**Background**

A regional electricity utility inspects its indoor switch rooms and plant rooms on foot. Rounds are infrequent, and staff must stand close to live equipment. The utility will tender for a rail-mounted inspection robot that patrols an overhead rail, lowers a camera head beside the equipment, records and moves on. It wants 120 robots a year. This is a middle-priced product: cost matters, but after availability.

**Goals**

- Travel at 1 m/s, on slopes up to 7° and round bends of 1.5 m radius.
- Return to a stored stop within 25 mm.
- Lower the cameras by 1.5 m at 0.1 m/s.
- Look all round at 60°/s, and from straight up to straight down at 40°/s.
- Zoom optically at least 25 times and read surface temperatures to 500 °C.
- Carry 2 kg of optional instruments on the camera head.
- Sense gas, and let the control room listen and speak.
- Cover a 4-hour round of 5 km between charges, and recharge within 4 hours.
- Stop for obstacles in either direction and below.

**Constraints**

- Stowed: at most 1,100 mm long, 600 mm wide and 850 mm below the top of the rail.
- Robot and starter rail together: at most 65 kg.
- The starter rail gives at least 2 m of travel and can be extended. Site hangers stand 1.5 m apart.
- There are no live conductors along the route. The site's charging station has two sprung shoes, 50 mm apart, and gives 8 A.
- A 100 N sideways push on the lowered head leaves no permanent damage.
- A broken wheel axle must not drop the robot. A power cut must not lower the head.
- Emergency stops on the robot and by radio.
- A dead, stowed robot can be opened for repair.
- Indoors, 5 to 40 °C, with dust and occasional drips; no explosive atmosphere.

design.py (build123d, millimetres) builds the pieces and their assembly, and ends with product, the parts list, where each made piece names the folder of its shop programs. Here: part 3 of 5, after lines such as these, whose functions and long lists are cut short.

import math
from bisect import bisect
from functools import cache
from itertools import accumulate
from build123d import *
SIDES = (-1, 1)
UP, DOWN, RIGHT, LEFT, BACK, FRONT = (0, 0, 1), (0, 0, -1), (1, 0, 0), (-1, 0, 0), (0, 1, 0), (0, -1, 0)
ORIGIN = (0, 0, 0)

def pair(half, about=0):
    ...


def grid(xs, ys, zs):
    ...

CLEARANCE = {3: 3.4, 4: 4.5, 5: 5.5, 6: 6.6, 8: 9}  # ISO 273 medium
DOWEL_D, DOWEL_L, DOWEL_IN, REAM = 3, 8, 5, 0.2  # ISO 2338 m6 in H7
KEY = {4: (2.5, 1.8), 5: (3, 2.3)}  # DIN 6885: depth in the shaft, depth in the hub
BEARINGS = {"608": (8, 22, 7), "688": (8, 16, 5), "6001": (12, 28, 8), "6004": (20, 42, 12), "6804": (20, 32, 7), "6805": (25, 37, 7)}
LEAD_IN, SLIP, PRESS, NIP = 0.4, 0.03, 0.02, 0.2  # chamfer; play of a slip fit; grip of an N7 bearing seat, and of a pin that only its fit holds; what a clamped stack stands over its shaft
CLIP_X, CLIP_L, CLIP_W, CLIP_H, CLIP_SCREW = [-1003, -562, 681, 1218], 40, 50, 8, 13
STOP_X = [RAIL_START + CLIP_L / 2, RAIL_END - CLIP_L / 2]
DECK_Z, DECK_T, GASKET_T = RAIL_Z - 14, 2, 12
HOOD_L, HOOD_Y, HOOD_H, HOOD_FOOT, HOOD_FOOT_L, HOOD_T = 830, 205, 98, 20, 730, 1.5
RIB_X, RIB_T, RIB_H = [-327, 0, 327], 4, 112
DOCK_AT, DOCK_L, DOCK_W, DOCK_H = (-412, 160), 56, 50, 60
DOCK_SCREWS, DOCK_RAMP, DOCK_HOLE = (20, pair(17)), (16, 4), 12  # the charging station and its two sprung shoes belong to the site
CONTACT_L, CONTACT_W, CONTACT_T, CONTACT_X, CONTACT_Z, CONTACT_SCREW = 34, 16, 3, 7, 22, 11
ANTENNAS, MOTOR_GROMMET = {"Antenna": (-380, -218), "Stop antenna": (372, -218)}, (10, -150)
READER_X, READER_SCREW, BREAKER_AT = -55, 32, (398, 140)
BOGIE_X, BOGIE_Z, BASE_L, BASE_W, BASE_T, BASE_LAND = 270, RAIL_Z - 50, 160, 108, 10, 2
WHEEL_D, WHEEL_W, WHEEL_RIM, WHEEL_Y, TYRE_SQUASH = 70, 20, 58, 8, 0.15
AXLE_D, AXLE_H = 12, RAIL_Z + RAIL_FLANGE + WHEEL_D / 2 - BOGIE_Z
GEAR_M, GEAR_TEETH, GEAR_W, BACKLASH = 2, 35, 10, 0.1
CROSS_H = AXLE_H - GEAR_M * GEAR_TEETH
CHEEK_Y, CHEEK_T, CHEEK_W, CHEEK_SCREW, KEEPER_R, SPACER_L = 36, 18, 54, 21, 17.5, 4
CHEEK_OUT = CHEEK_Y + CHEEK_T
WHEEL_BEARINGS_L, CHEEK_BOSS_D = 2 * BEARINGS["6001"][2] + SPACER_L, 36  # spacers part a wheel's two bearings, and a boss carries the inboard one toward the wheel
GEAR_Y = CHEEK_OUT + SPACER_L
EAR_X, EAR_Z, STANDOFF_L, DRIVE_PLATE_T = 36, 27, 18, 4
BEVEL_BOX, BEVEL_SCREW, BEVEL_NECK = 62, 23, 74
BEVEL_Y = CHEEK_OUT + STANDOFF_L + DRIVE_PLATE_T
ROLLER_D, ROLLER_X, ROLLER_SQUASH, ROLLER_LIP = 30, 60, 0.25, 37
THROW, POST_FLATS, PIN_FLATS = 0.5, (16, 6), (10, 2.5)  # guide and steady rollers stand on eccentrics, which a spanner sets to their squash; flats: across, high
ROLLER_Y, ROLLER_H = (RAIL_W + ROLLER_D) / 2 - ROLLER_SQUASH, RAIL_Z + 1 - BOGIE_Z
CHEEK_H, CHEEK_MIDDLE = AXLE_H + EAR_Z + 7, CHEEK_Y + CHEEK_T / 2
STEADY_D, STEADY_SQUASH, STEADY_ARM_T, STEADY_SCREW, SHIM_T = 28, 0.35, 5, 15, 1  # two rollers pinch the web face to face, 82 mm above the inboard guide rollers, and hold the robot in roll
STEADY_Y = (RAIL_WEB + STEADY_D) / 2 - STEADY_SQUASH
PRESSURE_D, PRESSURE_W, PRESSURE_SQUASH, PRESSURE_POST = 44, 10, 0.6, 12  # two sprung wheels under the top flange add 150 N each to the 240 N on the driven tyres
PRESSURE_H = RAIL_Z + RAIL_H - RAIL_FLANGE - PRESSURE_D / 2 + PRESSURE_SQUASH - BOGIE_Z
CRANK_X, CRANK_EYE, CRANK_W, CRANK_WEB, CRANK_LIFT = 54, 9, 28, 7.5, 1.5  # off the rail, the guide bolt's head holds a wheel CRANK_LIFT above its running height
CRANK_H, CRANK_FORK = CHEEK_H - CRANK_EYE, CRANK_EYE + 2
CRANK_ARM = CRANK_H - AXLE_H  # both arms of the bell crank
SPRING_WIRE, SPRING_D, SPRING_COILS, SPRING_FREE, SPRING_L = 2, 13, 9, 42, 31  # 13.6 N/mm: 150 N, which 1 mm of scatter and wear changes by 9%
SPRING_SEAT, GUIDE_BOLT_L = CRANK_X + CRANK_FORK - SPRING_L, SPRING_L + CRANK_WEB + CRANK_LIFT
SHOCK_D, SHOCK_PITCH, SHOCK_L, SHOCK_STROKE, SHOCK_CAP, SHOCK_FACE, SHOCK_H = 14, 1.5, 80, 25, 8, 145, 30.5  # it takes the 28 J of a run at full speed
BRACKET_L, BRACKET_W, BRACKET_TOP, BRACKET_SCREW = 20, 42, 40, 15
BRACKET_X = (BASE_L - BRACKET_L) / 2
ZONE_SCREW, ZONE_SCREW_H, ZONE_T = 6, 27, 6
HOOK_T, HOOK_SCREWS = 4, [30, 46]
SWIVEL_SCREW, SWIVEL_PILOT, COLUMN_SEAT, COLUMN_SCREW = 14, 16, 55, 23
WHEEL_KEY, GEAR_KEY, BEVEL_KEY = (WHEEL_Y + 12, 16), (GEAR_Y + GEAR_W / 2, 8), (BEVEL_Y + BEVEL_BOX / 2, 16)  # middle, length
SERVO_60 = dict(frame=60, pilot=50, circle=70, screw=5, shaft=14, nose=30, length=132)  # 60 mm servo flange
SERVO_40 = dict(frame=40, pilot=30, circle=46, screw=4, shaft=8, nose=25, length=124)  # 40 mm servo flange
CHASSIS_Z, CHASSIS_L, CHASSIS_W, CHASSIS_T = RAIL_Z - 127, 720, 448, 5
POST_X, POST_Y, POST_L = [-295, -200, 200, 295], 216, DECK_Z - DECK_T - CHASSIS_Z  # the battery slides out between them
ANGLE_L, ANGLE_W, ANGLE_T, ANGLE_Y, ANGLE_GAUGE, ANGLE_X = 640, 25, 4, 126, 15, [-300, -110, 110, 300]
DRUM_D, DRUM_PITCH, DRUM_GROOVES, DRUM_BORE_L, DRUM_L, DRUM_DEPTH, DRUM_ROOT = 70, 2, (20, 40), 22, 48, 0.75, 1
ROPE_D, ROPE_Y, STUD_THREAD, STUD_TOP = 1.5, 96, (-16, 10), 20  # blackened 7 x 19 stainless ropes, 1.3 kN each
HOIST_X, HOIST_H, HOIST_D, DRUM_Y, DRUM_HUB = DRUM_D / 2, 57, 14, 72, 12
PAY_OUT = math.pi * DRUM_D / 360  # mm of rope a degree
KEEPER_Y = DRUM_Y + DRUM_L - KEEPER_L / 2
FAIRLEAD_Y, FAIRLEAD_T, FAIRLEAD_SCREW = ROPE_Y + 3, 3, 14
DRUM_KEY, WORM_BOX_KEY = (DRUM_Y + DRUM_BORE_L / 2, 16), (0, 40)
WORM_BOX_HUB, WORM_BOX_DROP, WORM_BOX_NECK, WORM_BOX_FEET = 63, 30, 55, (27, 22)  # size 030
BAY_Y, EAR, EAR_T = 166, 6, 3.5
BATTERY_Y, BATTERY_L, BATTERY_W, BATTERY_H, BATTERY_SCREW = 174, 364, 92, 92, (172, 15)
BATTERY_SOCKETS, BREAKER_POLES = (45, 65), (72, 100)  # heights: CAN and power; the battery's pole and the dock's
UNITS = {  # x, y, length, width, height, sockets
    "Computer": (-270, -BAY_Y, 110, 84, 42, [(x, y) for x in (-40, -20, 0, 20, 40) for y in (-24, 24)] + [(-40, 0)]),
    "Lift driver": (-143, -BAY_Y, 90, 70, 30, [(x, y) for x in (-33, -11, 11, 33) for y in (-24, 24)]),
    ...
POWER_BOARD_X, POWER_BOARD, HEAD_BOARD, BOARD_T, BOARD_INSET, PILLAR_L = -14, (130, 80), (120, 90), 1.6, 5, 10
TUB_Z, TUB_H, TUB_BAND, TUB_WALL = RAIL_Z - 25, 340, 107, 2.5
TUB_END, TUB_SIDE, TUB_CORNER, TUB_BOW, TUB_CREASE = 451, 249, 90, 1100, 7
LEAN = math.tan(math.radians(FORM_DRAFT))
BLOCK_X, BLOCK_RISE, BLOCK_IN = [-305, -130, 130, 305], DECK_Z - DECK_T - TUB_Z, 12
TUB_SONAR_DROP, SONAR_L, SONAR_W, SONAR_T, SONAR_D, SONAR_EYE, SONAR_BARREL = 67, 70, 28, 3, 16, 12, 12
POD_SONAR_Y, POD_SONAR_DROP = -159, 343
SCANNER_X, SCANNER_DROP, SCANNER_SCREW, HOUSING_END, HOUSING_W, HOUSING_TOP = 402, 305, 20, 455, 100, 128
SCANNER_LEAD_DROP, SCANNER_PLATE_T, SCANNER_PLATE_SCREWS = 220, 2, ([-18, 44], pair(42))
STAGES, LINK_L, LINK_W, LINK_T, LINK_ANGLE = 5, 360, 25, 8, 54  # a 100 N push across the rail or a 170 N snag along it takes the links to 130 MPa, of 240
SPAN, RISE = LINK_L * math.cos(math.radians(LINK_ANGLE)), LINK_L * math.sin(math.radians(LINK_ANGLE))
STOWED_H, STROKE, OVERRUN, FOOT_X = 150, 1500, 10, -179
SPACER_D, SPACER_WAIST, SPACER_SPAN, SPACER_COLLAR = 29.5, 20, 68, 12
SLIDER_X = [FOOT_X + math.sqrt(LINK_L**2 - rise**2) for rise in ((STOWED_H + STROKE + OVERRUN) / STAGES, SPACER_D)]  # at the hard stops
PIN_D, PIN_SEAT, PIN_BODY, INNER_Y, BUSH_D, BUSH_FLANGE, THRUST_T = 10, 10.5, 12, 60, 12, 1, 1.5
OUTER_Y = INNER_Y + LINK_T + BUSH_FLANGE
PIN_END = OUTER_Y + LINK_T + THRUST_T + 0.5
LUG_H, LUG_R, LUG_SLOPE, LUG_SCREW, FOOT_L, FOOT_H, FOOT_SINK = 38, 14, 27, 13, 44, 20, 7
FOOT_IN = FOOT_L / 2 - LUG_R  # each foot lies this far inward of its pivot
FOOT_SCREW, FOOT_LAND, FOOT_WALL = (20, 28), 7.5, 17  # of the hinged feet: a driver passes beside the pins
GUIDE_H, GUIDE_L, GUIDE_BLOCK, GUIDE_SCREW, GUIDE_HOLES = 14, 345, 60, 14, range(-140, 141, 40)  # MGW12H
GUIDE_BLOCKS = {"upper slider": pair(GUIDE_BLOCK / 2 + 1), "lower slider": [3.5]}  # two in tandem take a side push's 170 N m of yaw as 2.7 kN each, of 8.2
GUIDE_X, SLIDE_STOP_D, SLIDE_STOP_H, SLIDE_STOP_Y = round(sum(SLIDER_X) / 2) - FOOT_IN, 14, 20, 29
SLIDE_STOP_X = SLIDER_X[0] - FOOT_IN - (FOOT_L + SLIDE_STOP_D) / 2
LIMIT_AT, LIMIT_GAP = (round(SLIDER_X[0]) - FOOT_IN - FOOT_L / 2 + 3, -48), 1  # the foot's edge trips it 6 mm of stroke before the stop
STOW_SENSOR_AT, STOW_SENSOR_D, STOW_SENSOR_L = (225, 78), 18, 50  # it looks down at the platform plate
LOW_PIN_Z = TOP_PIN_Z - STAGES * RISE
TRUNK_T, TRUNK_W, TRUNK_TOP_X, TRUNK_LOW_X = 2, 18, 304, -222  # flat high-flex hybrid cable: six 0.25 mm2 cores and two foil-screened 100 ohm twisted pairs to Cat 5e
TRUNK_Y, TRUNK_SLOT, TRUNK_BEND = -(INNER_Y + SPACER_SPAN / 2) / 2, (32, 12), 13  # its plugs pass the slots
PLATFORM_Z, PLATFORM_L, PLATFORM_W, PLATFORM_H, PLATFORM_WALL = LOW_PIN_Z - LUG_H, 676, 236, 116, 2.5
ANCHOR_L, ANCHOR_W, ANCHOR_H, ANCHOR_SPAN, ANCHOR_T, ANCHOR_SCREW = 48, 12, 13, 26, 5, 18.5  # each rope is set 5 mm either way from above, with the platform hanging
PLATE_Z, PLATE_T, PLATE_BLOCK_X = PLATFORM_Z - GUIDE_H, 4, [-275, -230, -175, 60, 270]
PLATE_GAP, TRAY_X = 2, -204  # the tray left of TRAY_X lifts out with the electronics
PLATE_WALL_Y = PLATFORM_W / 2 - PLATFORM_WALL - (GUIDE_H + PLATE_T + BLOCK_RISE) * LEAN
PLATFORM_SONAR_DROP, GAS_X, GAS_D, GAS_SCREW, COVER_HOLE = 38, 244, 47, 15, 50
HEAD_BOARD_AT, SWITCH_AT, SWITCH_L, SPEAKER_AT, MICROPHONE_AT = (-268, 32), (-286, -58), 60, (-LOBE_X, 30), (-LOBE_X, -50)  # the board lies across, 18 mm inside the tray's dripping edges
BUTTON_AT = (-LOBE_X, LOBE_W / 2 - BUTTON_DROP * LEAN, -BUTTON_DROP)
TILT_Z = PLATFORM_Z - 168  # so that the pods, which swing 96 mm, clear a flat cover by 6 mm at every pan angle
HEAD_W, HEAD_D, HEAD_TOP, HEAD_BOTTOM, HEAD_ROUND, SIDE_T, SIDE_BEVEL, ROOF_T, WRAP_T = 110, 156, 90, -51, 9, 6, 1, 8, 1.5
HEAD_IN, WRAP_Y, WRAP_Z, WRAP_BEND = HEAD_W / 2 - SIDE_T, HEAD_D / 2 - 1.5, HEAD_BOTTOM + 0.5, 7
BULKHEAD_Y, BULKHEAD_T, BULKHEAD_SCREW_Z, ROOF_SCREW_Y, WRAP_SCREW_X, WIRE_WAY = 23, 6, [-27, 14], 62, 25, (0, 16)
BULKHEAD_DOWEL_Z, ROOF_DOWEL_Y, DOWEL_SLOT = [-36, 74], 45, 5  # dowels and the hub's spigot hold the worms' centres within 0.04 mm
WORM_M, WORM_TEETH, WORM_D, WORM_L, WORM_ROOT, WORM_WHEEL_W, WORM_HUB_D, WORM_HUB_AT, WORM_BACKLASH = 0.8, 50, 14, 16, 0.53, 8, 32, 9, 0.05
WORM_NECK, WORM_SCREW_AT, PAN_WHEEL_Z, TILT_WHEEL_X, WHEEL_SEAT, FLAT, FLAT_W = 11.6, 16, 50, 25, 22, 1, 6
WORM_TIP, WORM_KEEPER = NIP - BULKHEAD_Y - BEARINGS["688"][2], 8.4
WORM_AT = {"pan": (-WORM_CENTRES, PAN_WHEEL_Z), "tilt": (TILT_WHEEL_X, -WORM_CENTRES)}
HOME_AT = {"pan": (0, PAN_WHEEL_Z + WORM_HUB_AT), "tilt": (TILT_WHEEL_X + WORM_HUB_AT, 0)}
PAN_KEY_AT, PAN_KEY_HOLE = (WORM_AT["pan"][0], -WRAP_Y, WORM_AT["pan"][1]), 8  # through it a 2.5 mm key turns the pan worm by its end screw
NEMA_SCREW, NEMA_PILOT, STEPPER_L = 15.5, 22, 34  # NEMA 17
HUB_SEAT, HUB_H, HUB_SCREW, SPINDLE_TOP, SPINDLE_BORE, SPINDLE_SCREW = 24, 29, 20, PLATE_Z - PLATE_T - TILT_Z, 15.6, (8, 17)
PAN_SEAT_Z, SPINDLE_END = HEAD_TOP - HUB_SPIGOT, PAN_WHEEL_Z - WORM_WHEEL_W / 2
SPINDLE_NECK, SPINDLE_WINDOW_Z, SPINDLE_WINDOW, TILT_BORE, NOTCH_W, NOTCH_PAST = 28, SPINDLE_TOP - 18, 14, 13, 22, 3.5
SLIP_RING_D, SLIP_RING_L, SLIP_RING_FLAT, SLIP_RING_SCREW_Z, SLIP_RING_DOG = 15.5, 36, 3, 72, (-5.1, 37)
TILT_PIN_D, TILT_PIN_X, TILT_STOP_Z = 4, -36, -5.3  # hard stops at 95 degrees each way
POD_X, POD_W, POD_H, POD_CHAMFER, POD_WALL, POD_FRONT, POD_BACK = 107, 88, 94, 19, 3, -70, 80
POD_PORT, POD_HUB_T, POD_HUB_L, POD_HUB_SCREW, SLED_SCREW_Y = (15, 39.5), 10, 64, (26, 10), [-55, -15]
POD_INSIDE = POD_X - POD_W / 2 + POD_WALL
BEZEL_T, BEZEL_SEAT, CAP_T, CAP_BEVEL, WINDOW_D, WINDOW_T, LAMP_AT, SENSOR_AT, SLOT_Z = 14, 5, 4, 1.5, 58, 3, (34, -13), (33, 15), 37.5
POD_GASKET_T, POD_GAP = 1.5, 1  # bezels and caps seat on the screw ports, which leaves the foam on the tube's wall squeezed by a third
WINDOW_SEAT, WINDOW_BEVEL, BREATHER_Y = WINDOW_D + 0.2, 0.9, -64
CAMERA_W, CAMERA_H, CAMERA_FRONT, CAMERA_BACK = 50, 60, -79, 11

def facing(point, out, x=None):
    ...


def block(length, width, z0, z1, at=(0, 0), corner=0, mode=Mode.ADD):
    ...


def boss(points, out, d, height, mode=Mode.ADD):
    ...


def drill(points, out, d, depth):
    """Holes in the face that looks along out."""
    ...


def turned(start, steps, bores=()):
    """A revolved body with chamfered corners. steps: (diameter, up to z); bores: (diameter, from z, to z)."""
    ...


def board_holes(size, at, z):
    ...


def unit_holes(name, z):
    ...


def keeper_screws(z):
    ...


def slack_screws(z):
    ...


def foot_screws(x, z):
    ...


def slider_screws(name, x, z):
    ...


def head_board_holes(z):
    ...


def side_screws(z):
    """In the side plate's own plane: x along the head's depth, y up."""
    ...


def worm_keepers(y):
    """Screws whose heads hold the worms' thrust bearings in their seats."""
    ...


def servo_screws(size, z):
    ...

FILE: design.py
def boxed(length, width, height, sockets):
    """A closed unit on a base with two ears, its sockets on top."""
    with BuildPart() as unit:
        block(length + 4 * EAR, width, 0, EAR_T, corner=3)
        block(length, width, EAR_T, height, corner=3)
        for at in sockets:
            block(14, 10, height, height + 8, at)
        drill(list(set(grid(pair(length / 2 + EAR), pair(width / 2 - 20), 0))), DOWN, CLEARANCE[4], EAR_T)
    return unit.part


def make_battery():
    with BuildPart() as pack:
        block(BATTERY_L, BATTERY_W, 0, BATTERY_H, corner=3)
        for s, z in zip(SIDES, BATTERY_SOCKETS):
            block(16, 16, *pair(5, z), (s * BATTERY_L / 2, 0))
        drill(grid(pair(BATTERY_SCREW[0]), pair(BATTERY_SCREW[1]), 0), DOWN, 5, 9)
    return pack.part


def make_main_switch():
    with BuildPart() as switch:
        block(42, 36, -50, 0, corner=2)
        boss([ORIGIN], UP, 12, 11)
        boss([ORIGIN], UP, 5, 28)
        fillet(switch.edges().sort_by(Axis.Z)[-1], 2)
    return switch.part


def make_rfid_reader():
    with BuildPart() as reader:
        block(50, 2 * READER_SCREW + 12, -16, 0, corner=5)
        drill(grid(0, pair(READER_SCREW), 0), UP, 4, 10)
    return reader.part


def antenna(height):
    with BuildPart() as part:
        boss([ORIGIN], UP, 10, height)
        fillet(part.edges().sort_by(Axis.Z)[-1], 3)
        boss([ORIGIN], DOWN, 6, 10)
    return part.part


def make_sonar():
    with BuildPart() as sonar:
        block(43, 20, -4, 0, corner=3)
        boss(grid(pair(SONAR_EYE), 0, 0), UP, SONAR_D, SONAR_BARREL)
        drill(grid(pair(SONAR_EYE), 0, SONAR_BARREL), UP, SONAR_D - 3, 1)
    return sonar.part


def make_scanner():
    with BuildPart() as scanner:
        block(62, 62, -28, 0, corner=5)
        boss([(0, 0, -28)], DOWN, 78, 20)
        fillet(scanner.edges().sort_by(Axis.Z)[0], 5)
        boss([ORIGIN], UP, 12, 10)
        drill(grid(pair(SCANNER_SCREW), pair(SCANNER_SCREW), 0), UP, 3, 8)
    return scanner.part


def make_gas_sensor():
    with BuildPart() as sensor:
        boss([ORIGIN], DOWN, GAS_D, 113)
        chamfer(sensor.edges().sort_by(Axis.Z)[0], 2)
        drill([(0, 0, -113)], DOWN, GAS_D - 12, 2)
        drill(grid(0, pair(GAS_SCREW), 0), UP, 4, 8)
    return sensor.part


def make_stop_button():
    with BuildPart() as button:
        turned(-26, [(16, 0), (22, 5), (14, 10), (30, 19)])
    return button.part


def make_speaker():
    with BuildPart() as speaker:
        turned(0, [(50, 6), (28, 18)], [(42, 0, 3)])
    return speaker.part


def make_stepper():
    with BuildPart() as motor:
        block(42, 42, -STEPPER_L, 0)
        chamfer(motor.edges().filter_by(Axis.Z), 4)
        boss([ORIGIN], UP, NEMA_PILOT - SLIP, 2)
        block(12, 16, 1 - STEPPER_L, 9 - STEPPER_L, (21, 0))
        drill([(0, 0, 2)], UP, 5.1, STEPPER_L)
        drill([(0, 0, -8)], UP, 23, 16)
        drill(grid(pair(NEMA_SCREW), pair(NEMA_SCREW), 0), UP, 3, 5)
    return motor.part


def make_stepper_rotor():
    with BuildPart() as rotor:
        boss([(0, 0, 24)], DOWN, 5, STEPPER_L + 20)
        boss([(0, 0, -8.1)], DOWN, 22, 15.8)
        block(1, 5, 6, 24, (2.5, 0), mode=Mode.SUBTRACT)
    return rotor.part


def camera(lens_d, lens_l):
    with BuildPart() as part:
        block(CAMERA_W, CAMERA_BACK - CAMERA_FRONT - lens_l, *pair(CAMERA_H / 2), (0, (CAMERA_BACK + CAMERA_FRONT + lens_l) / 2))
        boss([(0, CAMERA_FRONT, 0)], BACK, lens_d, lens_l)
        drill([(0, CAMERA_FRONT, 0)], FRONT, lens_d - 6, 2)
        drill(grid(0, SLED_SCREW_Y, -CAMERA_H / 2), DOWN, 3, 10)
    return part.part


def make_infrared_lamp():
    with BuildPart() as lamp:
        with BuildSketch():
            SlotOverall(17, 8)
        extrude(amount=BEZEL_T - 1)
    return lamp.part


# Assembly: where each copy lies, what it moves with, and how it gets there

places, bodies, joins, joints, loops, couples, springs = {}, {}, [], [], [], [], []


def against(way):
    return tuple(-v for v in way)


class Bench:
    """A sub-assembly, built step by step in its own coordinates."""

    def __init__(self, name, body, frame=Plane.XY):
        self.name, self.body, self.frame, self.steps = name, body, frame, []

    def point(self, at):
        return list(self.frame.from_local_coords(at))

    def way(self, along):
        return [round(v, 6) for v in self.frame.from_local_coords(along) - self.frame.origin]

    def lay(self, piece, at, axis=UP, x=None, body=None):
        places.setdefault(piece, []).append(self.frame.location * facing(at, axis, x).location)
        copy = f"{piece}-{len(places[piece])}"
        bodies.setdefault(body or self.body, []).append(copy)
        return copy

    def step(self, names, way, travel):
        self.steps.append({"put": names, "from": self.way(way), "travel": travel} if any("put" in s for s in self.steps) else {"put": names})
        return names

    def put(self, piece, at=ORIGIN, axis=UP, x=None, way=None, travel=40, body=None, **held):
        names = self.step([self.lay(piece, p, axis, x, body) for p in (at if isinstance(at, list) else [at])], way or axis, travel)
        joins.extend([name, other, kind] for kind, others in held.items() for other in ([others] if isinstance(others, str) else others) for name in names)
        return names if isinstance(at, list) else names[0]

    def screw(self, piece, at, axis=UP, body=None):
        return self.put(piece, at, axis, travel=float(piece.rpartition("x")[2]) + 1, body=body)

    def reach_in(self, up, along):
        """The last step comes in along x, between chassis and platform."""
        self.steps[-1] = {"put": self.steps[-1]["put"], "path": [(0, 0, 70 * up), (500 * along, 0, 0)]}

    def bearing(self, name, at, axis, inner, outer, way=None, travel=30, seat=None):
        rings = self.step([self.lay(f"Bearing {name} {which}", at, axis, body=body) for which, body in (("inner", inner), ("outer", outer))], way or axis, travel)
        joins.extend([[rings[1], seat, "press"]] if seat else [])
        return rings

    def take(self, other, way=UP, travel=60):
        self.steps.append({"group": other.name, "steps": other.steps})
        self.step(["@" + other.name], way, travel)

    def hinge(self, name, on, at, axis, **more):
        joints.append({"name": name, "type": "hinge", "on": on, "moves": name, "at": self.point(at), "axis": self.way(axis), **more})


def fit_tyre(b, piece, body, at, axis):
    """A tyre bonded to its bearing."""
    r = Bench(body, body, b.frame)
    tyre = r.put(piece, at, axis)
    joins.append([r.bearing("608", at, axis, b.body, body, against(axis))[1], tyre, "glue"])
    b.take(r, axis, 20)
    b.hinge(body, b.body, at, axis)


def fit_pressure_wheel(b, plate, s, name):
    out, inward, crank = (0, s, 0), (0, -s, 0), f"{name} crank"
    eye, hub, tail = (lambda y: (CRANK_X, s * y, CRANK_H)), (lambda y: (CRANK_X + CRANK_ARM, s * y, PRESSURE_H)), (lambda x: (SPRING_SEAT + x, s * CHEEK_MIDDLE, AXLE_H))
    near, far = pair(CRANK_W / 2, CHEEK_MIDDLE)
    for y, way in ((CHEEK_Y, inward), (CHEEK_OUT, out)):
        b.put("Pivot bush", eye(y), against(way), way=way, travel=10, press=plate)
    b.hinge(crank, b.body, eye(CHEEK_MIDDLE), BACK, range=[0, math.degrees(CRANK_LIFT / CRANK_ARM)])
    c = Bench(crank, crank, b.frame)
    c.put("Pressure crank", eye(CHEEK_MIDDLE))
    c.put("Pressure post", hub(near), inward)
    c.screw("Button screw M5x35", hub(far), out)
    fit_tyre(c, "Pressure tyre", f"{name} pressure wheel", hub(near - PRESSURE_POST), inward)
    c.screw("Button screw M5x10", hub(near - PRESSURE_POST - BEARINGS["608"][2]), inward)
    b.take(c, RIGHT)
    b.put("Dowel 10x28", eye(near), out, body=crank, press=c.steps[0]["put"])
    spring = b.put("Pressure spring", tail(0), RIGHT, way=out)
    b.put("Guide bolt", tail(0), RIGHT, travel=55)
    springs.append({"copy": spring, "from": [b.body, b.point(tail(0))], "to": [crank, b.point(tail(SPRING_L))]})


def fit_steady_roller(b, s, name):
    on = lambda up, along=0: (along - ROLLER_X, s * STEADY_Y, CHEEK_H + up)
    a = Bench(f"{name} steady arm", b.body, b.frame)
    a.put("Steady arm" if s > 0 else "Front steady arm", (0, s * CHEEK_MIDDLE, CHEEK_H), UP, (-s, 0, 0))
    a.put("Shim", on(STEADY_ARM_T))
    fit_tyre(a, "Steady tyre", f"{name} steady roller", on(STEADY_ARM_T + SHIM_T), UP)
    a.put("Steady pin", on(STEADY_ARM_T + SHIM_T))
    a.screw("Flange screw M5x12", on(0, THROW), DOWN)
    b.take(a)
    b.screw("Countersunk screw M5x16", grid(pair(STEADY_SCREW), s * CHEEK_MIDDLE, CHEEK_H + STEADY_ARM_T))


def fit_shock_absorber(b):
    a = Bench(f"{b.name} shock absorber", b.body, b.frame)
    a.put("Shock bracket", (BRACKET_X, 0, 0))
    a.put("Shock absorber", (SHOCK_FACE, 0, SHOCK_H), RIGHT, travel=60)
    a.put("Shock nut", (BRACKET_X - BRACKET_L / 2, 0, SHOCK_H), LEFT)
    a.put("Zone switch", (BRACKET_X, BRACKET_W / 2, ZONE_SCREW_H), BACK, LEFT)
    a.screw("Button screw M3x12", grid(pair(ZONE_SCREW, BRACKET_X), BRACKET_W / 2 + ZONE_T, ZONE_SCREW_H), BACK)
    b.take(a)
    b.screw("Cap screw M5x20", grid(BRACKET_X, pair(BRACKET_SCREW), -BASE_T), DOWN)


def build_cheek(bogie, s, driven, name):
    """A cheek with its wheel, and the wheel's gear if it is driven."""
    out, wheel, width = (0, s, 0), f"{name} wheel", BEARINGS["6001"][2]
    on = lambda y, up=0: (0, s * y, AXLE_H + up)
    seat = AXLE_D / 2 - KEY[4][0]
    w = Bench(wheel, wheel, bogie.frame)
    shaft = w.put("Idle axle" if not driven else "Drive axle" if s < 0 else "Geared axle", on(0), out, UP)
    w.put("Key 4x16", on(WHEEL_KEY[0], seat), UP, BACK)
    hub = w.put("Wheel hub", on(WHEEL_Y), out, UP, travel=140)
    tyre = w.put("Tyre", on(WHEEL_Y), out, way=against(out), glue=hub)
    w.put("Axle spacer", on(CHEEK_OUT - WHEEL_BEARINGS_L - SPACER_L), out, travel=110)
    b = Bench(f"{name} cheek", bogie.body, bogie.frame)
    plate = b.put("Idle cheek" if not driven else "Drive cheek" if s < 0 else "Geared cheek", (0, s * CHEEK_Y, 0), out, (-s, 0, 0))
    inboard = b.bearing("6001", on(CHEEK_OUT - WHEEL_BEARINGS_L), out, wheel, b.body, seat=plate)
    if driven:
        b.bearing("6001", (0, s * (CHEEK_OUT - width), CROSS_H), out, "cross shaft", b.body, seat=plate)
    b.take(w, against(out), 120)  # pressed in against a sleeve that backs both rings
    for piece, body in (("Axle spacer", wheel), ("Cheek spacer", b.body)):
        b.put(piece, on(CHEEK_OUT - width - SPACER_L), out, travel=100, body=body)
    outboard = b.bearing("6001", on(CHEEK_OUT - width), out, wheel, b.body, travel=100, seat=plate)
    joins.extend([rings[0], shaft, "press"] for rings in (inboard, outboard))
    b.screw("Flange screw M4x8", [on(CHEEK_OUT, k) for k in pair(KEEPER_R)], out)
    fit_steady_roller(b, s, name)
    gear = None
    if driven:
        fit_pressure_wheel(b, plate, s, name)
        b.put("Axle spacer", on(CHEEK_OUT), out, travel=90, body=wheel)
        b.put("Key 4x8", on(GEAR_KEY[0], seat), UP, BACK, body=wheel)
        gear = b.put("Wheel gear", on(GEAR_Y), out, UP, travel=90, body=wheel)
    if driven and s < 0:
        for k in (0, 1):
            b.put("Axle spacer", on(GEAR_Y + GEAR_W + k * SPACER_L), out, travel=80, body=wheel)
    else:
        close_shaft(b, on(GEAR_Y + GEAR_W if driven else CHEEK_OUT), out, wheel)
    b.hinge(wheel, b.body, on(CHEEK_OUT - width), BACK)
    if not driven or s < 0:
        couples.append({"follows": wheel, "drive": "travel", "ratio": b.way(BACK)[1] * 360 / (math.pi * WHEEL_D), "between": [tyre, "Long rail-1"], "friction": True})
    return b, gear


def close_shaft(b, at, out, body):
    b.put("End washer", at, out, travel=10, body=body)
    b.screw("Button screw M5x10", Vector(at) + Vector(out) * 1.2, out, body)


def fit_servo(b, name, size, at, sockets):
    rotor = f"{name.lower()} rotor"
    b.step([b.lay(f"{name} motor", at, RIGHT, sockets), b.lay(f"{name} rotor", at, RIGHT, body=rotor)], LEFT, size["nose"] + 2)
    b.screw(f"Cap screw M{size['screw']}x16", [facing(at, RIGHT).from_local_coords(p) for p in servo_screws(size, -8)], LEFT)
    b.hinge(rotor, b.body, at, RIGHT)


def build_travel_drive(b, gears):
    shaft, lower = "cross shaft", []
    for s in SIDES:
        out = (0, s, 0)
        b.put("Axle spacer", (0, s * CHEEK_OUT, CROSS_H), out, body=shaft)
        b.put("Key 4x8", (0, s * GEAR_KEY[0], CROSS_H + AXLE_D / 2 - KEY[4][0]), UP, BACK, travel=8, body=shaft)
        lower.append(b.put("Cross gear", (0, s * GEAR_Y, CROSS_H), out, UP, body=shaft))
        close_shaft(b, (0, s * (GEAR_Y + GEAR_W), CROSS_H), out, shaft)
    b.hinge("cross shaft", b.body, (0, 0, CROSS_H), BACK)
    d = Bench("travel drive", b.body, b.frame)
    face, flange = (0, -BEVEL_Y, AXLE_H), (-BEVEL_NECK, -BEVEL_Y - BEVEL_BOX / 2, AXLE_H)
    d.step([d.lay("Travel gearbox", face, FRONT), d.lay("Travel output", face, FRONT, UP, "drive a wheel"), d.lay("Travel input", flange, RIGHT, body="travel rotor")], UP, 0)
    fit_servo(d, "Travel", SERVO_60, flange, FRONT)
    d.put("Drive plate", face, BACK)
    d.screw("Button screw M5x12", grid(pair(BEVEL_SCREW), DRIVE_PLATE_T - BEVEL_Y, pair(BEVEL_SCREW, AXLE_H)), BACK)
    b.put("Drive standoff", grid(pair(EAR_X), -CHEEK_OUT, pair(EAR_Z, AXLE_H)), FRONT)
    b.take(d, FRONT, 80)
    b.screw("Cap screw M5x30", grid(pair(EAR_X), -BEVEL_Y, pair(EAR_Z, AXLE_H)), FRONT)
    close_shaft(b, (0, -BEVEL_Y - BEVEL_BOX, AXLE_H), FRONT, "drive a wheel")
    couples.extend([
        {"follows": "cross shaft", "drive": "drive a wheel", "ratio": -1, "between": [lower[0], gears[0]]},
        {"follows": "drive b wheel", "drive": "cross shaft", "ratio": -1, "between": [gears[1], lower[1]]},
        {"follows": "travel rotor", "drive": "drive a wheel", "ratio": 10, "between": ["Travel input-1", "Travel output-1"], "unit": True}])


def build_bogie(end):
    kind = "drive" if end > 0 else "idle"
    b = Bench(f"{kind} bogie", f"{kind} bogie", facing((end * BOGIE_X, 0, BOGIE_Z), UP, (end, 0, 0)))
    b.hinge(b.body, "carriage", (0, 0, -50), UP, range=pair(math.degrees(STEADY_SQUASH / ROLLER_X)))  # the rail steers it: straight rail leaves it the tyres' give, a bend turns it by up to SWIVEL
    b.put("Bogie base")
    b.put("Swivel pin", (0, 0, CHASSIS_Z - BOGIE_Z), way=DOWN)
    b.screw("Button screw M5x18", grid(pair(SWIVEL_SCREW), pair(SWIVEL_SCREW), BASE_LAND))
    fit_shock_absorber(b)
    b.put("Roller post", grid(pair(ROLLER_X), pair(ROLLER_Y), 0))
    b.screw("Button screw M8x25", grid(pair(ROLLER_X, THROW), pair(ROLLER_Y), -BASE_T), DOWN)
    for at, letter in zip(grid(pair(ROLLER_X), pair(ROLLER_Y), ROLLER_H), "abcd"):
        fit_tyre(b, "Guide roller", f"{kind} roller {letter}", at, UP)
    b.screw("Button screw M5x10", grid(pair(ROLLER_X), pair(ROLLER_Y), ROLLER_H + BEARINGS["608"][2]))
    gears = []
    for s, letter in zip(SIDES, "ab"):
        side, gear = build_cheek(b, s, end > 0, f"{kind} {letter}")
        b.take(side, (0, s, 0))
        gears.append(gear)
        if end > 0 and s < 0:
            b.put("Cross shaft", (0, 0, CROSS_H), BACK, UP, body="cross shaft")
    b.screw("Cap screw M5x20", grid(pair(CHEEK_SCREW), pair(CHEEK_MIDDLE), -BASE_T), DOWN)  # class 12.9
    for s in SIDES:
        b.put("Safety hook", (BASE_L / 2 + HOOK_T * (s < 0), 0, 0), (s, 0, 0), (0, s, 0), way=RIGHT)
        b.screw("Button screw M5x12", grid(BASE_L / 2 + HOOK_T, [s * y for y in HOOK_SCREWS], -BASE_T / 2), RIGHT)
    if end > 0:
        b.put("Key 4x16", (0, -BEVEL_KEY[0], AXLE_H + AXLE_D / 2 - KEY[4][0]), UP, BACK, body="drive a wheel")
        build_travel_drive(b, gears)
    floor, width = CHASSIS_Z - BOGIE_Z, BEARINGS["6004"][2]
    c = Bench(f"{kind} swivel", "carriage", b.frame)
    column = c.put("Swivel column", (0, 0, floor))
    c.bearing("6004", (0, 0, floor + COLUMN_SEAT - width), UP, b.body, c.body, DOWN, 70, column)
    c.put("Swivel spacer", (0, 0, floor + width), way=DOWN, travel=60)
    c.put("Swivel sleeve", (0, 0, floor + width), way=DOWN, travel=60, body=b.body)
    c.bearing("6004", (0, 0, floor), UP, b.body, c.body, DOWN, seat=column)
    b.take(c, DOWN, 70)
    b.put("Swivel cap", (0, 0, floor), DOWN)
    b.screw("Cap screw M8x20", (0, 0, floor - 4), DOWN)
    return b


def build_hoist(b):
    """The drum shaft is keyed in the worm wheel's hollow hub, so brake and worm hold the drums directly."""
    h = Bench("hoist", "carriage", b.frame)
    on = lambda y, up=0: (HOIST_X, y, HOIST_H + up)
    flange = (HOIST_X - WORM_BOX_NECK, 0, HOIST_H - WORM_BOX_DROP)
    h.step([h.lay("Lift gearbox", on(0), FRONT), h.lay("Lift output", on(WORM_BOX_HUB / 2), FRONT, UP, "drum"), h.lay("Lift input", flange, RIGHT, body="lift rotor")], UP, 0)
    fit_servo(h, "Lift", SERVO_40, flange, BACK)
    shaft = Bench("hoist shaft", "drum", b.frame)
    shaft.put("Hoist shaft", on(0), BACK, UP)
    shaft.put("Key 5x40", on(WORM_BOX_KEY[0], HOIST_D / 2 - KEY[5][0]), UP, BACK)
    h.take(shaft, BACK, 130)
    for s, piece in zip(SIDES, ("Front drum", "Rear drum")):
        out = (0, s, 0)
        h.put("Hoist spacer", on(s * WORM_BOX_HUB / 2), out, travel=70, body="drum")
        h.put("Key 4x16", on(s * DRUM_KEY[0], AXLE_D / 2 - KEY[4][0]), UP, BACK, body="drum")
        h.put(piece, on(s * DRUM_Y), out, UP, body="drum")
        close_shaft(h, on(s * (DRUM_Y + DRUM_BORE_L)), out, "drum")
    b.take(h, UP, 120)
    b.screw("Countersunk screw M5x16", grid(pair(WORM_BOX_FEET[0], HOIST_X), pair(WORM_BOX_FEET[1]), -CHASSIS_T), DOWN)
    for s in SIDES:
        b.put("Rope keeper", on(s * KEEPER_Y), FRONT, way=(0, s, 0))
    b.put("Slack switch", grid(0, pair(FAIRLEAD_Y), 0), way=LEFT)
    b.screw("Button screw M4x8", keeper_screws(EAR_T) + slack_screws(EAR_T))
    b.hinge("drum", "carriage", on(0), FRONT, range=[v / PAY_OUT for v in LIFT])
    couples.extend([
        {"follows": "lift", "drive": "drum", "ratio": PAY_OUT, "drum": "Front drum-1"},
        {"follows": "lift rotor", "drive": "drum", "ratio": 100, "between": ["Lift input-1", "Lift output-1"], "unit": True}])


def fit_seat(b, face, up, thickness):
    """Guide and stops on the side of a plate that looks at the scissor."""
    out = (0, 0, up)
    b.put("Guide rail", (GUIDE_X, 0, face), out)
    b.screw("Cap screw M4x8", grid([GUIDE_X + k for k in GUIDE_HOLES], 0, face + 4 * up), out)
    b.put("Slide stop", grid(SLIDE_STOP_X, pair(SLIDE_STOP_Y), face), out)
    b.screw("Button screw M5x16", grid(SLIDE_STOP_X, pair(SLIDE_STOP_Y), face - up * thickness), against(out))


def fit_slider(b, face, up, body):
    x = FOOT_X + SPAN - FOOT_IN
    for k in reversed(GUIDE_BLOCKS[body]):
        b.put("Guide block", (x + k, 0, face), (0, 0, up), way=LEFT, travel=x + k - GUIDE_X + (GUIDE_L + GUIDE_BLOCK) / 2 + 2, body=body)
    joints.append({"name": body, "type": "slide", "on": b.body, "moves": body, "at": b.point((x, 0, face + 6 * up)), "axis": RIGHT, "range": [end - FOOT_X - SPAN for end in SLIDER_X]})


def build_carriage():
    b = Bench("robot", "carriage", Plane.XY.offset(CHASSIS_Z))
    chassis = b.put("Chassis")
    for s in SIDES:
        b.put("Stiffener", (0, s * ANGLE_Y, -CHASSIS_T), DOWN, (-s, 0, 0))
    b.screw("Button screw M4x8", grid(ANGLE_X, pair(ANGLE_Y + ANGLE_GAUGE), -CHASSIS_T - ANGLE_T), DOWN)
    b.put("Trunk bush", (TRUNK_TOP_X, TRUNK_Y, 0), snap=chassis)
    fit_seat(b, -CHASSIS_T, -1, CHASSIS_T)
    b.put("Limit sensor", (*LIMIT_AT, LIMIT_GAP - CHASSIS_T - GUIDE_H))
    b.put("Sensor nut", (*LIMIT_AT, 0))
    b.put("Stow sensor", (*STOW_SENSOR_AT, -STOW_SENSOR_L / 2))
    b.put("Stow nut", (*STOW_SENSOR_AT, 0))
    b.put("Stow nut", (*STOW_SENSOR_AT, -CHASSIS_T), DOWN)
    b.put("Rope guide", grid(0, pair(FAIRLEAD_Y), 0))
    b.screw("Button screw M4x8", grid(pair(FAIRLEAD_SCREW), pair(FAIRLEAD_Y), FAIRLEAD_T))
    build_hoist(b)
    fit_slider(b, -CHASSIS_T, -1, "upper slider")
    for name, (x, y, *_) in UNITS.items():
        b.put(name, grid(x, y, 0), travel=120)
        b.screw("Button screw M4x8", unit_holes(name, EAR_T))
    b.put("Board pillar", board_holes(POWER_BOARD, (POWER_BOARD_X, -BAY_Y), 0))
    b.put("Power board", (POWER_BOARD_X, -BAY_Y, PILLAR_L))
    b.screw("Button screw M3x8", board_holes(POWER_BOARD, (POWER_BOARD_X, -BAY_Y), PILLAR_L + BOARD_T))
    b.put("Deck post", grid(POST_X, pair(POST_Y), 0))
    b.screw("Button screw M5x12", grid(POST_X, pair(POST_Y), -CHASSIS_T), DOWN)
    b.take(build_deck())
    for end in SIDES:
        b.take(build_bogie(end), UP, 140)
        b.screw("Button screw M5x12", grid(pair(COLUMN_SCREW, end * BOGIE_X), pair(COLUMN_SCREW), -CHASSIS_T), DOWN)
    for s, name in zip(SIDES, ("front hood", "rear hood")):
        h = Bench(name, "carriage", facing((0, s * HOOD_Y, DECK_Z), UP, (-s, 0, 0)))
        hood = h.put("Hood")
        h.put("Hood rib", grid([x - RIB_T / 2 for x in RIB_X], 0, 0), RIGHT, way=UP, travel=110, weld=hood)  # TIG stitches
        b.take(h, UP, 110)
    b.screw("Button screw M5x12", grid(POST_X, pair(POST_Y), POST_L + DECK_T + HOOD_T))
    return b


def build_deck():
    b = Bench("deck", "carriage", Plane.XY.offset(DECK_Z - DECK_T))
    deck = b.put("Deck")
    for s in SIDES:
        b.put("Deck gasket", (0, 0, -GASKET_T), UP, (s, 0, 0), way=DOWN, glue=deck)
    b.put("Dock bush", (*DOCK_AT, DECK_T), snap=deck)
    b.put("Motor bush", (*MOTOR_GROMMET, DECK_T), snap=deck)
    for name, at in ANTENNAS.items():
        b.put(name, (*at, DECK_T))
        b.put("Antenna nut", (*at, 0), DOWN)
    b.put("Main switch", (*BREAKER_AT, 0), way=DOWN)
    b.put("Switch nut", (*BREAKER_AT, DECK_T))
    b.put("RFID reader", (READER_X, 0, 0), way=DOWN)
    b.screw("Button screw M4x8", grid(READER_X, pair(READER_SCREW), DECK_T))
    dock = Bench("dock", "carriage", Plane((*DOCK_AT, DECK_Z)))
    dock.put("Insert", grid(*DOCK_SCREWS, 0), DOWN, press=dock.put("Dock block"))
    for s in SIDES:
        dock.put("Dock contact", (CONTACT_X, s * DOCK_W / 2, CONTACT_Z), (0, s, 0))
        dock.screw("Contact screw 3x12", grid(pair(CONTACT_SCREW, CONTACT_X), s * DOCK_W / 2, CONTACT_Z), (0, s, 0))
    b.take(dock)
    b.screw("Button screw M4x8", [Vector(DOCK_AT) + Vector(p) for p in grid(*DOCK_SCREWS, 0)], DOWN)
    return b


def fit_blocks(b, cover, xs, wall_y, z):
    for k, (x, y, _) in enumerate(grid(xs, pair(wall_y), z)):
        one = Bench(f"{b.name} block {k + 1}", b.body, facing(b.point((x, y, z)), UP, (math.copysign(1, y), 0, 0)))
        one.put("Insert", (0, -BLOCK_IN, BLOCK_RISE), press=one.put("Fixing block", glue=cover))  # melted in
        b.take(one)


def leaning(way):
    """The outward normal of a drafted cover wall."""
    return tuple(Vector(way[0], way[1], -LEAN).normalized())


def fit_sonar(b, cover, bezel_name, reach, drop, way):
    out, at = leaning(way), Vector(way) * (reach - drop * LEAN) - Vector(0, 0, drop)
    holder = b.put(bezel_name, at, out, glue=cover)
    b.put("Sonar", at + Vector(out) * (SONAR_T - SONAR_BARREL), out, way=against(out), travel=15, glue=holder)


def build_tub():
    b = Bench("tub", "carriage", Plane.XY.offset(TUB_Z))
    tub = b.put("Tub")
    fit_blocks(b, tub, BLOCK_X, TUB_SIDE - TUB_WALL, 0)
    for way in (LEFT, RIGHT):
        fit_sonar(b, tub, "White sonar bezel", TUB_END, TUB_SONAR_DROP, way)
    p = Bench("sonar pod", "carriage", Plane(b.point((0, POD_SONAR_Y, -POD_SONAR_DROP))))
    p.put("Sonar", (0, 0, SONAR_BARREL + 1), DOWN, way=UP, glue=p.put("Sonar pod", glue=tub))  # in silicone, as all sonars are, to be cut free
    b.take(p, DOWN)
    for side, name in zip(SIDES, ("left scanner", "right scanner")):
        at, out = (side * SCANNER_X, 0, -SCANNER_DROP), (side, 0, 0)
        s = Bench(name, "carriage", facing(b.point(at), UP, out))
        b.put("Scanner housing", at, UP, out, way=out, glue=tub)
        s.put("Scanner plate")
        s.put("Scanner", way=DOWN)
        s.screw("Button screw M3x8", grid(pair(SCANNER_SCREW), pair(SCANNER_SCREW), SCANNER_PLATE_T))
        b.take(s, DOWN)
        b.screw("Tapping screw 2.9x9.5", [(side * (SCANNER_X + x), y, z) for x, y, z in grid(*SCANNER_PLATE_SCREWS, -SCANNER_DROP)], DOWN)
    return b


def pivot(column, level, y=0):
    """column: 0 left, 0.5 middle, 1 right; level: stages above the platform."""
    return (FOOT_X + column * SPAN, y, LOW_PIN_Z + level * RISE)


FALLING, RISING = (tuple(Vector(SPAN, 0, s * RISE).normalized()) for s in SIDES)
FEET = {  # column, level, piece, half width
    "platform": (0, 0, "Narrow foot", INNER_Y), "upper slider": (1, STAGES, "Upper slider", INNER_Y), "lower slider": (1, 0, "Lower slider", OUTER_Y), "carriage": (0, STAGES, "Wide foot", OUTER_Y)}


def duct_run(k):
    """Body and plane of the duct on stage k: odd stages follow an outer link down to the left, even ones an inner link down to the right."""
    if k % 2:
        return f"duct {k}", facing(pivot(0.5, k - 0.5, TRUNK_Y), BACK, against(RISING))
    return f"inner {k}", facing(pivot(0.5, k - 0.5, TRUNK_Y), FRONT, FALLING)


def sole(body):
    """Where a foot's lugs end, and the ways up to its pivot and inward."""
    column, level, *_ = FEET[body]
    up, inward, (x, _, z) = (-1 if level else 1), (-1 if column else 1), pivot(column, level)
    return x + inward * FOOT_IN, z - up * LUG_H, up, inward


def fit_lug(b, piece, body, s, **held):
    (column, level, _, half), (*_, up, inward) = FEET[body], sole(body)
    y = s * (half + LINK_T / 2) - up * inward * LINK_T / 2
    return b.put(piece, pivot(column, level, y), (0, up * inward, 0), (inward, 0, 0), way=(0, s, 0), body=body, **held)


def fit_foot(b, body):
    (column, _, piece, half), (x, z, up, _) = FEET[body], sole(body)
    b.put(piece, (x, 0, z if column else z - up * GUIDE_H), (0, 0, up), way=(0, 0, -up), body=body)
    for s in SIDES:
        b.screw("Flange screw M5x16", grid(pair(LUG_SCREW, x), s * (half + LINK_T), z + up * FOOT_H / 2), (0, s, 0), body)


def screw_foot(b, body):
    x, z, up, inward = sole(body)
    z -= b.frame.origin.Z
    if body in GUIDE_BLOCKS:
        b.screw("Cap screw M3x16", slider_screws(body, x, z + up * (FOOT_H - FOOT_SINK)), (0, 0, up), body)
    else:
        b.screw("Button screw M5x12", foot_screws(x, z + up * (FOOT_LAND - GUIDE_H)), (0, 0, up), body)
    b.reach_in(up, -inward)


def build_outer_link(k, s):
    name = f"outer {k + 1} {'front' if s < 0 else 'rear'}"
    b = Bench(name, name)
    bar = b.put("Outer link", pivot(0.5, k + 0.5, s * OUTER_Y), (0, s, 0), RISING)
    b.put("Pivot bush", [pivot(c, k + c, s * OUTER_Y) for c in (0, 0.5, 1)], (0, s, 0), way=(0, -s, 0), press=bar)
    return b

def build_scissor():
    b, pins = Bench("scissor", None), []
    for k in range(STAGES):
        frame, middle = Bench(f"inner {k + 1}", f"inner {k + 1}"), lambda y: pivot(0.5, k + 0.5, y)
        spots = [pivot(c, k + 1 - c) for c in (0, 0.5, 1)]
        rear = frame.put("Inner link", middle(INNER_Y), BACK, FALLING)
        own = frame.put("Cross pin", spots, FRONT, press=rear)  # pressed in a jig, into a ladder that takes side loads
        frame.put("Centre spacer", middle(0), FRONT, travel=140)
        frame.put("Inner link", middle(-INNER_Y), FRONT, FALLING, press=own)
        frame.screw("Set screw M4x5", Vector(middle(0)) + Vector(RIGHT) * (PIN_BODY / 2 + 5), RIGHT)
        pins += [(p, frame.body) for p in spots]
        b.take(frame, FRONT, 14)
        b.take(build_outer_link(k, 1), BACK)
    for body, (column, level, _, half) in FEET.items():
        if half == INNER_Y:
            f = Bench(f"{body} foot", body)
            pin = f.put("Cross pin", pivot(column, level), FRONT, press=fit_lug(f, "Lug", body, 1))
            fit_lug(f, "Lug", body, -1, press=pin)
            fit_foot(f, body)
            pins.append((pivot(column, level), body))
            b.take(f, FRONT, 14)
        else:
            for s in SIDES:
                f = Bench(f"{body} lug {'front' if s < 0 else 'rear'}", body)
                f.put("Pivot bush", pivot(column, level, s * OUTER_Y), (0, s, 0), way=(0, -s, 0), press=fit_lug(f, "Bushed lug", body, s))
                b.take(f, (0, s, 0))
            fit_foot(b, body)
    for k in range(STAGES):
        b.take(build_outer_link(k, -1), FRONT)
    for s in SIDES:
        for piece, y in (("Thrust washer", PIN_END - THRUST_T), ("Flange screw M6x10", PIN_END)):
            b.step([b.lay(piece, (x, s * y, z), (0, s, 0), body=body) for (x, _, z), body in pins], (0, s, 0), 15)
    for k in range(1, STAGES + 1):
        body, run = duct_run(k)
        b.put("Cable duct", run.origin, tuple(run.z_dir), tuple(run.x_dir), way=tuple(run.y_dir), travel=20, body=body, snap=[] if k % 2 else f"Cross pin-{3 * k - 1}")
    return b


def link_scissor():
    """The scissor's joints: a chain down the front frame; its other pivots close loops."""
    world, holder = Bench("", None), "carriage"
    for k in range(STAGES, 0, -1):
        inner = f"inner {k}"
        world.hinge(inner, holder, pivot(0, k, -OUTER_Y), BACK)
        for s, side in zip(SIDES, ("front", "rear")):
            outer, y = f"outer {k} {side}", s * (OUTER_Y + LINK_T / 2)
            world.hinge(outer, inner, pivot(0.5, k - 0.5, y), BACK)
            loops.append({"between": [outer, f"inner {k + 1}" if k < STAGES else "upper slider"], "at": pivot(1, k, y), "axis": BACK})
            if s > 0 or k == 1:
                loops.append({"between": [outer, f"inner {k - 1}" if k > 1 else "platform"], "at": pivot(0, k - 1, y), "axis": BACK})
        if k % 2:
            world.hinge(f"duct {k}", inner, pivot(0.5, k - 0.5, TRUNK_Y), BACK)
            loops.append({"between": [f"duct {k}", f"inner {k - 1}" if k > 1 else "platform"], "at": pivot(0, k - 1, TRUNK_Y), "axis": BACK})
        holder = f"outer {k} front"
    loops.append({"between": ["inner 1", "lower slider"], "at": pivot(1, 0, OUTER_Y), "axis": BACK})


HEAD = Plane.XY.offset(TILT_Z)


def fit_worm_wheel(b, centre, axis, x, way):
    wheel = b.put("Worm wheel", centre, axis, x, way=way, travel=70)
    spot = facing(centre, axis, x)
    b.screw("Set screw M4x5", spot.from_local_coords((WHEEL_SEAT / 2 - FLAT + 5, 0, WORM_HUB_AT)), x)
    b.screw("Cap screw M3x4", spot.from_local_coords((-WORM_HUB_D / 2, 0, WORM_HUB_AT)), against(x))
    return wheel


def fit_dowels(b, plate, ys, zs):
    for s in SIDES:
        b.put("Dowel 3x8", grid(s * (HEAD_IN - DOWEL_IN), ys, zs), (s, 0, 0), travel=10, press=plate)


def fit_pod(head, s):
    """The empty pod goes on the shaft first, so that the camera's plug can be drawn through."""
    hand, inward = "Left" if s < 0 else "Right", (-s, 0, 0)
    b = Bench(f"{hand.lower()} pod", "pods", Plane((s * POD_X, 0, TILT_Z)))
    wall = -s * POD_W / 2
    b.put(f"{hand} pod")
    b.put("Pod hub", (wall + s * POD_WALL, 0, 0), (s, 0, 0), BACK, way=BACK, travel=130)
    b.screw("Button screw M3x8", grid(wall, pair(POD_HUB_SCREW[0]), pair(POD_HUB_SCREW[1])), inward)
    if s < 0:
        b.put("Breather", (0, BREATHER_Y, -POD_H / 2), DOWN)
    head.take(b, (s, 0, 0))
    head.put("Set screw M5x20", (s * (POD_INSIDE + POD_HUB_T / 2), BEARINGS["6804"][0] / 2 - FLAT + 20, 0), BACK, travel=90, body="pods")
    b.steps = head.steps
    b.put("Camera sled", (0, 0, POD_WALL - POD_H / 2), way=FRONT, travel=90)
    b.put("Zoom camera" if s < 0 else "Thermal camera", way=FRONT, travel=90)
    b.screw("Button screw M3x25", grid(0, SLED_SCREW_Y, -POD_H / 2), DOWN)
    f = Bench(f"{hand.lower()} bezel", "pods", facing(b.point((0, POD_FRONT, 0)), FRONT))
    front = f.put(f"{hand} bezel")
    f.put("Glass window" if s < 0 else "Germanium window", (0, 0, BEZEL_T - WINDOW_T - 1), glue=front)
    f.put("Infrared lamp", (0, SLOT_Z, 0), glue=front)
    f.put("White lamp", (s * LAMP_AT[0], LAMP_AT[1], 0), glue=front)
    if s < 0:
        f.put("Light sensor", (s * SENSOR_AT[0], SENSOR_AT[1], 0), glue=front)
    f.put("Pod gasket", (0, 0, POD_GAP), DOWN, glue=front)
    b.take(f, FRONT)
    b.screw("Cap screw M3x12", grid(pair(POD_PORT[0]), POD_FRONT - BEZEL_SEAT, pair(POD_PORT[1])), FRONT)
    c = Bench(f"{hand.lower()} cap", "pods", facing(b.point((0, POD_BACK, 0)), BACK))
    c.put("Pod gasket", (0, 0, POD_GAP), DOWN, glue=c.put("Pod cap"))
    b.take(c, BACK)
    b.screw("Button screw M3x10", grid(pair(POD_PORT[0]), POD_BACK + CAP_T, pair(POD_PORT[1])), BACK)


def build_head():
    """The machined joints of the roof with the hub and both sides take flange sealant."""
    b, face = Bench("head", "head", HEAD), BULKHEAD_Y + BULKHEAD_T
    joints.append({"name": "pan", "type": "hinge", "on": "platform", "moves": "head", "at": b.point((0, 0, HEAD_TOP + HUB_SEAT / 2)), "axis": UP, "range": [-180, 180]})
    joints.append({"name": "tilt", "type": "hinge", "on": "head", "moves": "pods", "at": b.point(ORIGIN), "axis": RIGHT, "range": [-90, 90]})
    p, worms = Bench("bearing plate", "head", HEAD), {}
    plate = p.put("Bearing plate", (0, -face, 0))
    for bench, s, host in ((b, 1, b.put("Motor plate", (0, BULKHEAD_Y, 0))), (p, -1, plate)):
        fit_dowels(bench, host, s * (BULKHEAD_Y + BULKHEAD_T / 2), BULKHEAD_DOWEL_Z)
        bench.put("Dowel 3x12", (TILT_PIN_X, s * face, TILT_STOP_Z), (0, -s, 0), travel=10, press=host)
    p.screw("Hexagon screw M4x35", (SLIP_RING_DOG[0], -face, SLIP_RING_DOG[1]), FRONT)  # it lies across the flat of the slip ring's rotor and turns it
    for axis, toward in (("pan", RIGHT), ("tilt", UP)):
        (x, z), body = WORM_AT[axis], f"{axis} worm"
        m = Bench(f"{axis} motor", body, HEAD)
        m.step([m.lay("Stepper", (x, face, z), FRONT, toward, "head"), m.lay("Stepper rotor", (x, face, z), FRONT, toward)], UP, 0)
        worms[axis] = m.put("Worm", (x, 0, z), BACK, toward, way=FRONT)
        m.screw("Set screw M3x4", Vector(x, WORM_SCREW_AT, z) + Vector(toward) * 6, toward)
        b.take(m, BACK, 70)
        b.screw("Cap screw M3x10", grid(pair(NEMA_SCREW, x), BULKHEAD_Y, pair(NEMA_SCREW, z)), FRONT)
        p.bearing("688", (x, -BULKHEAD_Y, z), FRONT, body, "head", BACK, seat=plate)
        p.put("Home sensor", (HOME_AT[axis][0], 3 - BULKHEAD_Y, HOME_AT[axis][1]), FRONT)
        p.put("Home nut", (HOME_AT[axis][0], -face, HOME_AT[axis][1]), FRONT)
        b.hinge(body, "head", (x, face, z), BACK)
    p.screw("Flange screw M4x6", worm_keepers(-BULKHEAD_Y), BACK)
    b.take(p, FRONT, 20)
    for axis, (x, z) in WORM_AT.items():
        b.screw("Flange screw M4x8", (x, WORM_TIP - NIP, z), FRONT, f"{axis} worm")
    t = Bench("tilt shaft", "pods", HEAD)
    t.put("Dowel 4x14", (TILT_PIN_X, 0, TILT_BORE / 2), press=t.put("Tilt shaft", ORIGIN, RIGHT, DOWN))
    wheels = {"tilt": fit_worm_wheel(t, (TILT_WHEEL_X, 0, 0), RIGHT, DOWN, RIGHT)}
    b.take(t, UP, 12)
    r, width = Bench("roof", "head", HEAD), BEARINGS["6805"][2]
    hub = r.put("Pan hub", (0, 0, HEAD_TOP))
    r.put("Pan seal", (0, 0, HEAD_TOP + HUB_H - 4), press=hub)
    r.bearing("6805", (0, 0, HEAD_TOP + HUB_SEAT - width), UP, "platform", "head", DOWN, seat=hub)
    r.put("Pan spacer", (0, 0, PAN_SEAT_Z + width), way=DOWN)
    r.bearing("6805", (0, 0, PAN_SEAT_Z), UP, "platform", "head", DOWN, seat=hub)
    spindle = r.put("Pan spindle", travel=80, body="platform")
    r.put("Circlip", (0, 0, PAN_SEAT_Z), DOWN, body="platform", snap=spindle)
    r.put("Spindle bush", (-SPINDLE_NECK / 2, 0, SPINDLE_WINDOW_Z), LEFT, body="platform", press=spindle)
    r.step([r.lay("Slip ring", (0, 0, SPINDLE_END), body="platform"), r.lay("Slip ring rotor", (0, 0, SPINDLE_END))], DOWN, 40)
    r.screw("Set screw M3x4", (SLIP_RING_D / 2 + 4, 0, SLIP_RING_SCREW_Z), RIGHT, "platform")
    fit_dowels(r, r.put("Head roof", (0, 0, HEAD_TOP), way=DOWN, travel=60), pair(ROOF_DOWEL_Y), HEAD_TOP - ROOF_T / 2)
    r.screw("Button screw M3x10", grid(pair(HUB_SCREW), pair(HUB_SCREW), HEAD_TOP + 4))
    r.body = "platform"
    wheels["pan"] = fit_worm_wheel(r, (0, 0, PAN_WHEEL_Z), UP, RIGHT, DOWN)
    b.take(r, RIGHT, 10)
    for s, name in zip(SIDES, ("left side", "right side")):
        out, side = (s, 0, 0), Bench(name, "head", HEAD)
        cheek_plate = side.put("Head side", (s * HEAD_IN, 0, 0), out, (0, s, 0))
        side.bearing("6804", (s * HEAD_IN, 0, 0), out, "pods", "head", against(out), seat=cheek_plate)
        side.put("Tilt seal", (s * (HEAD_IN + 2 * SIDE_T - 4), 0, 0), out, press=cheek_plate)
        b.take(side, out)
        b.screw("Button screw M3x12", [(s * x, y, z) for y, z, x in side_screws(HEAD_W / 2)], out)
    w = Bench("wrap", "head", HEAD)
    wrap = w.put("Head wrap")
    w.put("Wrap gasket", way=RIGHT, travel=HEAD_W, glue=wrap)
    w.put("Wrap plug", PAN_KEY_AT, FRONT, snap=wrap)
    b.take(w, DOWN, 140)  # its legs are pinched in under the roof's lips
    b.screw("Button screw M3x8", grid(pair(WRAP_SCREW_X), pair(BULKHEAD_Y + BULKHEAD_T / 2), WRAP_Z), DOWN)
    for s in SIDES:
        fit_pod(b, s)
    couples.extend({"follows": f"{axis} worm", "drive": axis, "ratio": turn * WORM_TEETH, "between": [worms[axis], wheels[axis]]} for axis, turn in (("pan", -1), ("tilt", -1)))
    return b


def build_tray():
    b = Bench("board tray", "platform", Plane.XY.offset(PLATE_Z))
    b.put("Trunk bush", (TRUNK_LOW_X, TRUNK_Y, 0), snap=b.put("Board tray"))
    b.put("Board pillar", head_board_holes(-PLATE_T), DOWN)
    b.put("Head board", (*HEAD_BOARD_AT, -PLATE_T - PILLAR_L), DOWN, BACK)
    b.screw("Button screw M3x8", head_board_holes(-PLATE_T - PILLAR_L - BOARD_T), DOWN)
    b.put("Network switch", (*SWITCH_AT, -PLATE_T), DOWN)
    b.screw("Button screw M4x8", grid(pair(SWITCH_L / 2 + EAR, SWITCH_AT[0]), SWITCH_AT[1], -PLATE_T - EAR_T), DOWN)
    return b


def build_platform():
    b = Bench("platform", "platform", Plane.XY.offset(PLATE_Z))
    b.put("Platform plate")
    fit_seat(b, 0, 1, PLATE_T)
    b.put("Gas sensor", (GAS_X, 0, -PLATE_T), way=DOWN)
    b.screw("Button screw M4x10", grid(GAS_X, pair(GAS_SCREW), 0))
    c = Bench("platform cover", "platform", Plane.XY.offset(PLATFORM_Z))
    cover = c.put("Platform cover")
    c.put("Speaker", (*SPEAKER_AT, PLATFORM_WALL - PLATFORM_H), travel=120, glue=cover)
    c.put("Microphone", (*MICROPHONE_AT, PLATFORM_WALL - PLATFORM_H), travel=120, glue=cover)
    fit_sonar(c, cover, "Sonar bezel", PLATFORM_W / 2, PLATFORM_SONAR_DROP, FRONT)
    out, at = leaning(BACK), Vector(BUTTON_AT)
    c.put("Stop button", at, out)
    c.put("Button nut", at - Vector(out) * PLATFORM_WALL, against(out), travel=30)
    fit_blocks(c, cover, PLATE_BLOCK_X, PLATE_WALL_Y, -GUIDE_H - PLATE_T - BLOCK_RISE)
    b.take(c, DOWN, 140)
    b.screw("Flange screw M4x12", grid([x for x in PLATE_BLOCK_X if x > TRAY_X], pair(PLATE_WALL_Y - BLOCK_IN), 0))
    b.take(build_head(), DOWN, 110)  # its leads go in first, and are drawn out where the tray will lie
    b.screw("Button screw M4x10", grid(pair(SPINDLE_SCREW[0]), pair(SPINDLE_SCREW[1]), 0))
    b.take(build_tray())  # every lead is plugged in while it stands on edge beside its opening
    b.screw("Flange screw M4x12", grid([x for x in PLATE_BLOCK_X if x < TRAY_X], pair(PLATE_WALL_Y - BLOCK_IN), 0))
    fit_slider(b, 0, 1, "lower slider")
    return b


def fit_rope_anchors(b):
    """Each rope has gone stud first through its drum, its guide and the chassis, and takes its anchor as it hangs."""
    for y, name in zip(pair(ROPE_Y), ("front rope anchor", "rear rope anchor")):
        a = Bench(name, "platform", Plane((0, y, PLATE_Z)))
        a.put("Rope stud", (0, 0, ANCHOR_H))
        a.put("Nut M5", (0, 0, ANCHOR_H), way=DOWN)
        a.put("Rope anchor", way=DOWN)
        a.put("Nut M5", (0, 0, ANCHOR_H - ANCHOR_T), DOWN)
        b.take(a)
    b.screw("Button screw M4x18", grid(pair(ANCHOR_SCREW), pair(ROPE_Y), PLATE_Z + ANCHOR_H - CHASSIS_Z), body="platform")
    b.reach_in(1, 1)


TRAVEL = [x - s * (CLIP_L / 2 + BOGIE_X + SHOCK_FACE) for s, x in zip(SIDES, STOP_X)]
LIFT = [height - STAGES * RISE for height in (STAGES * SPACER_D, STOWED_H + STROKE + OVERRUN)]  # from hard stop to hard stop
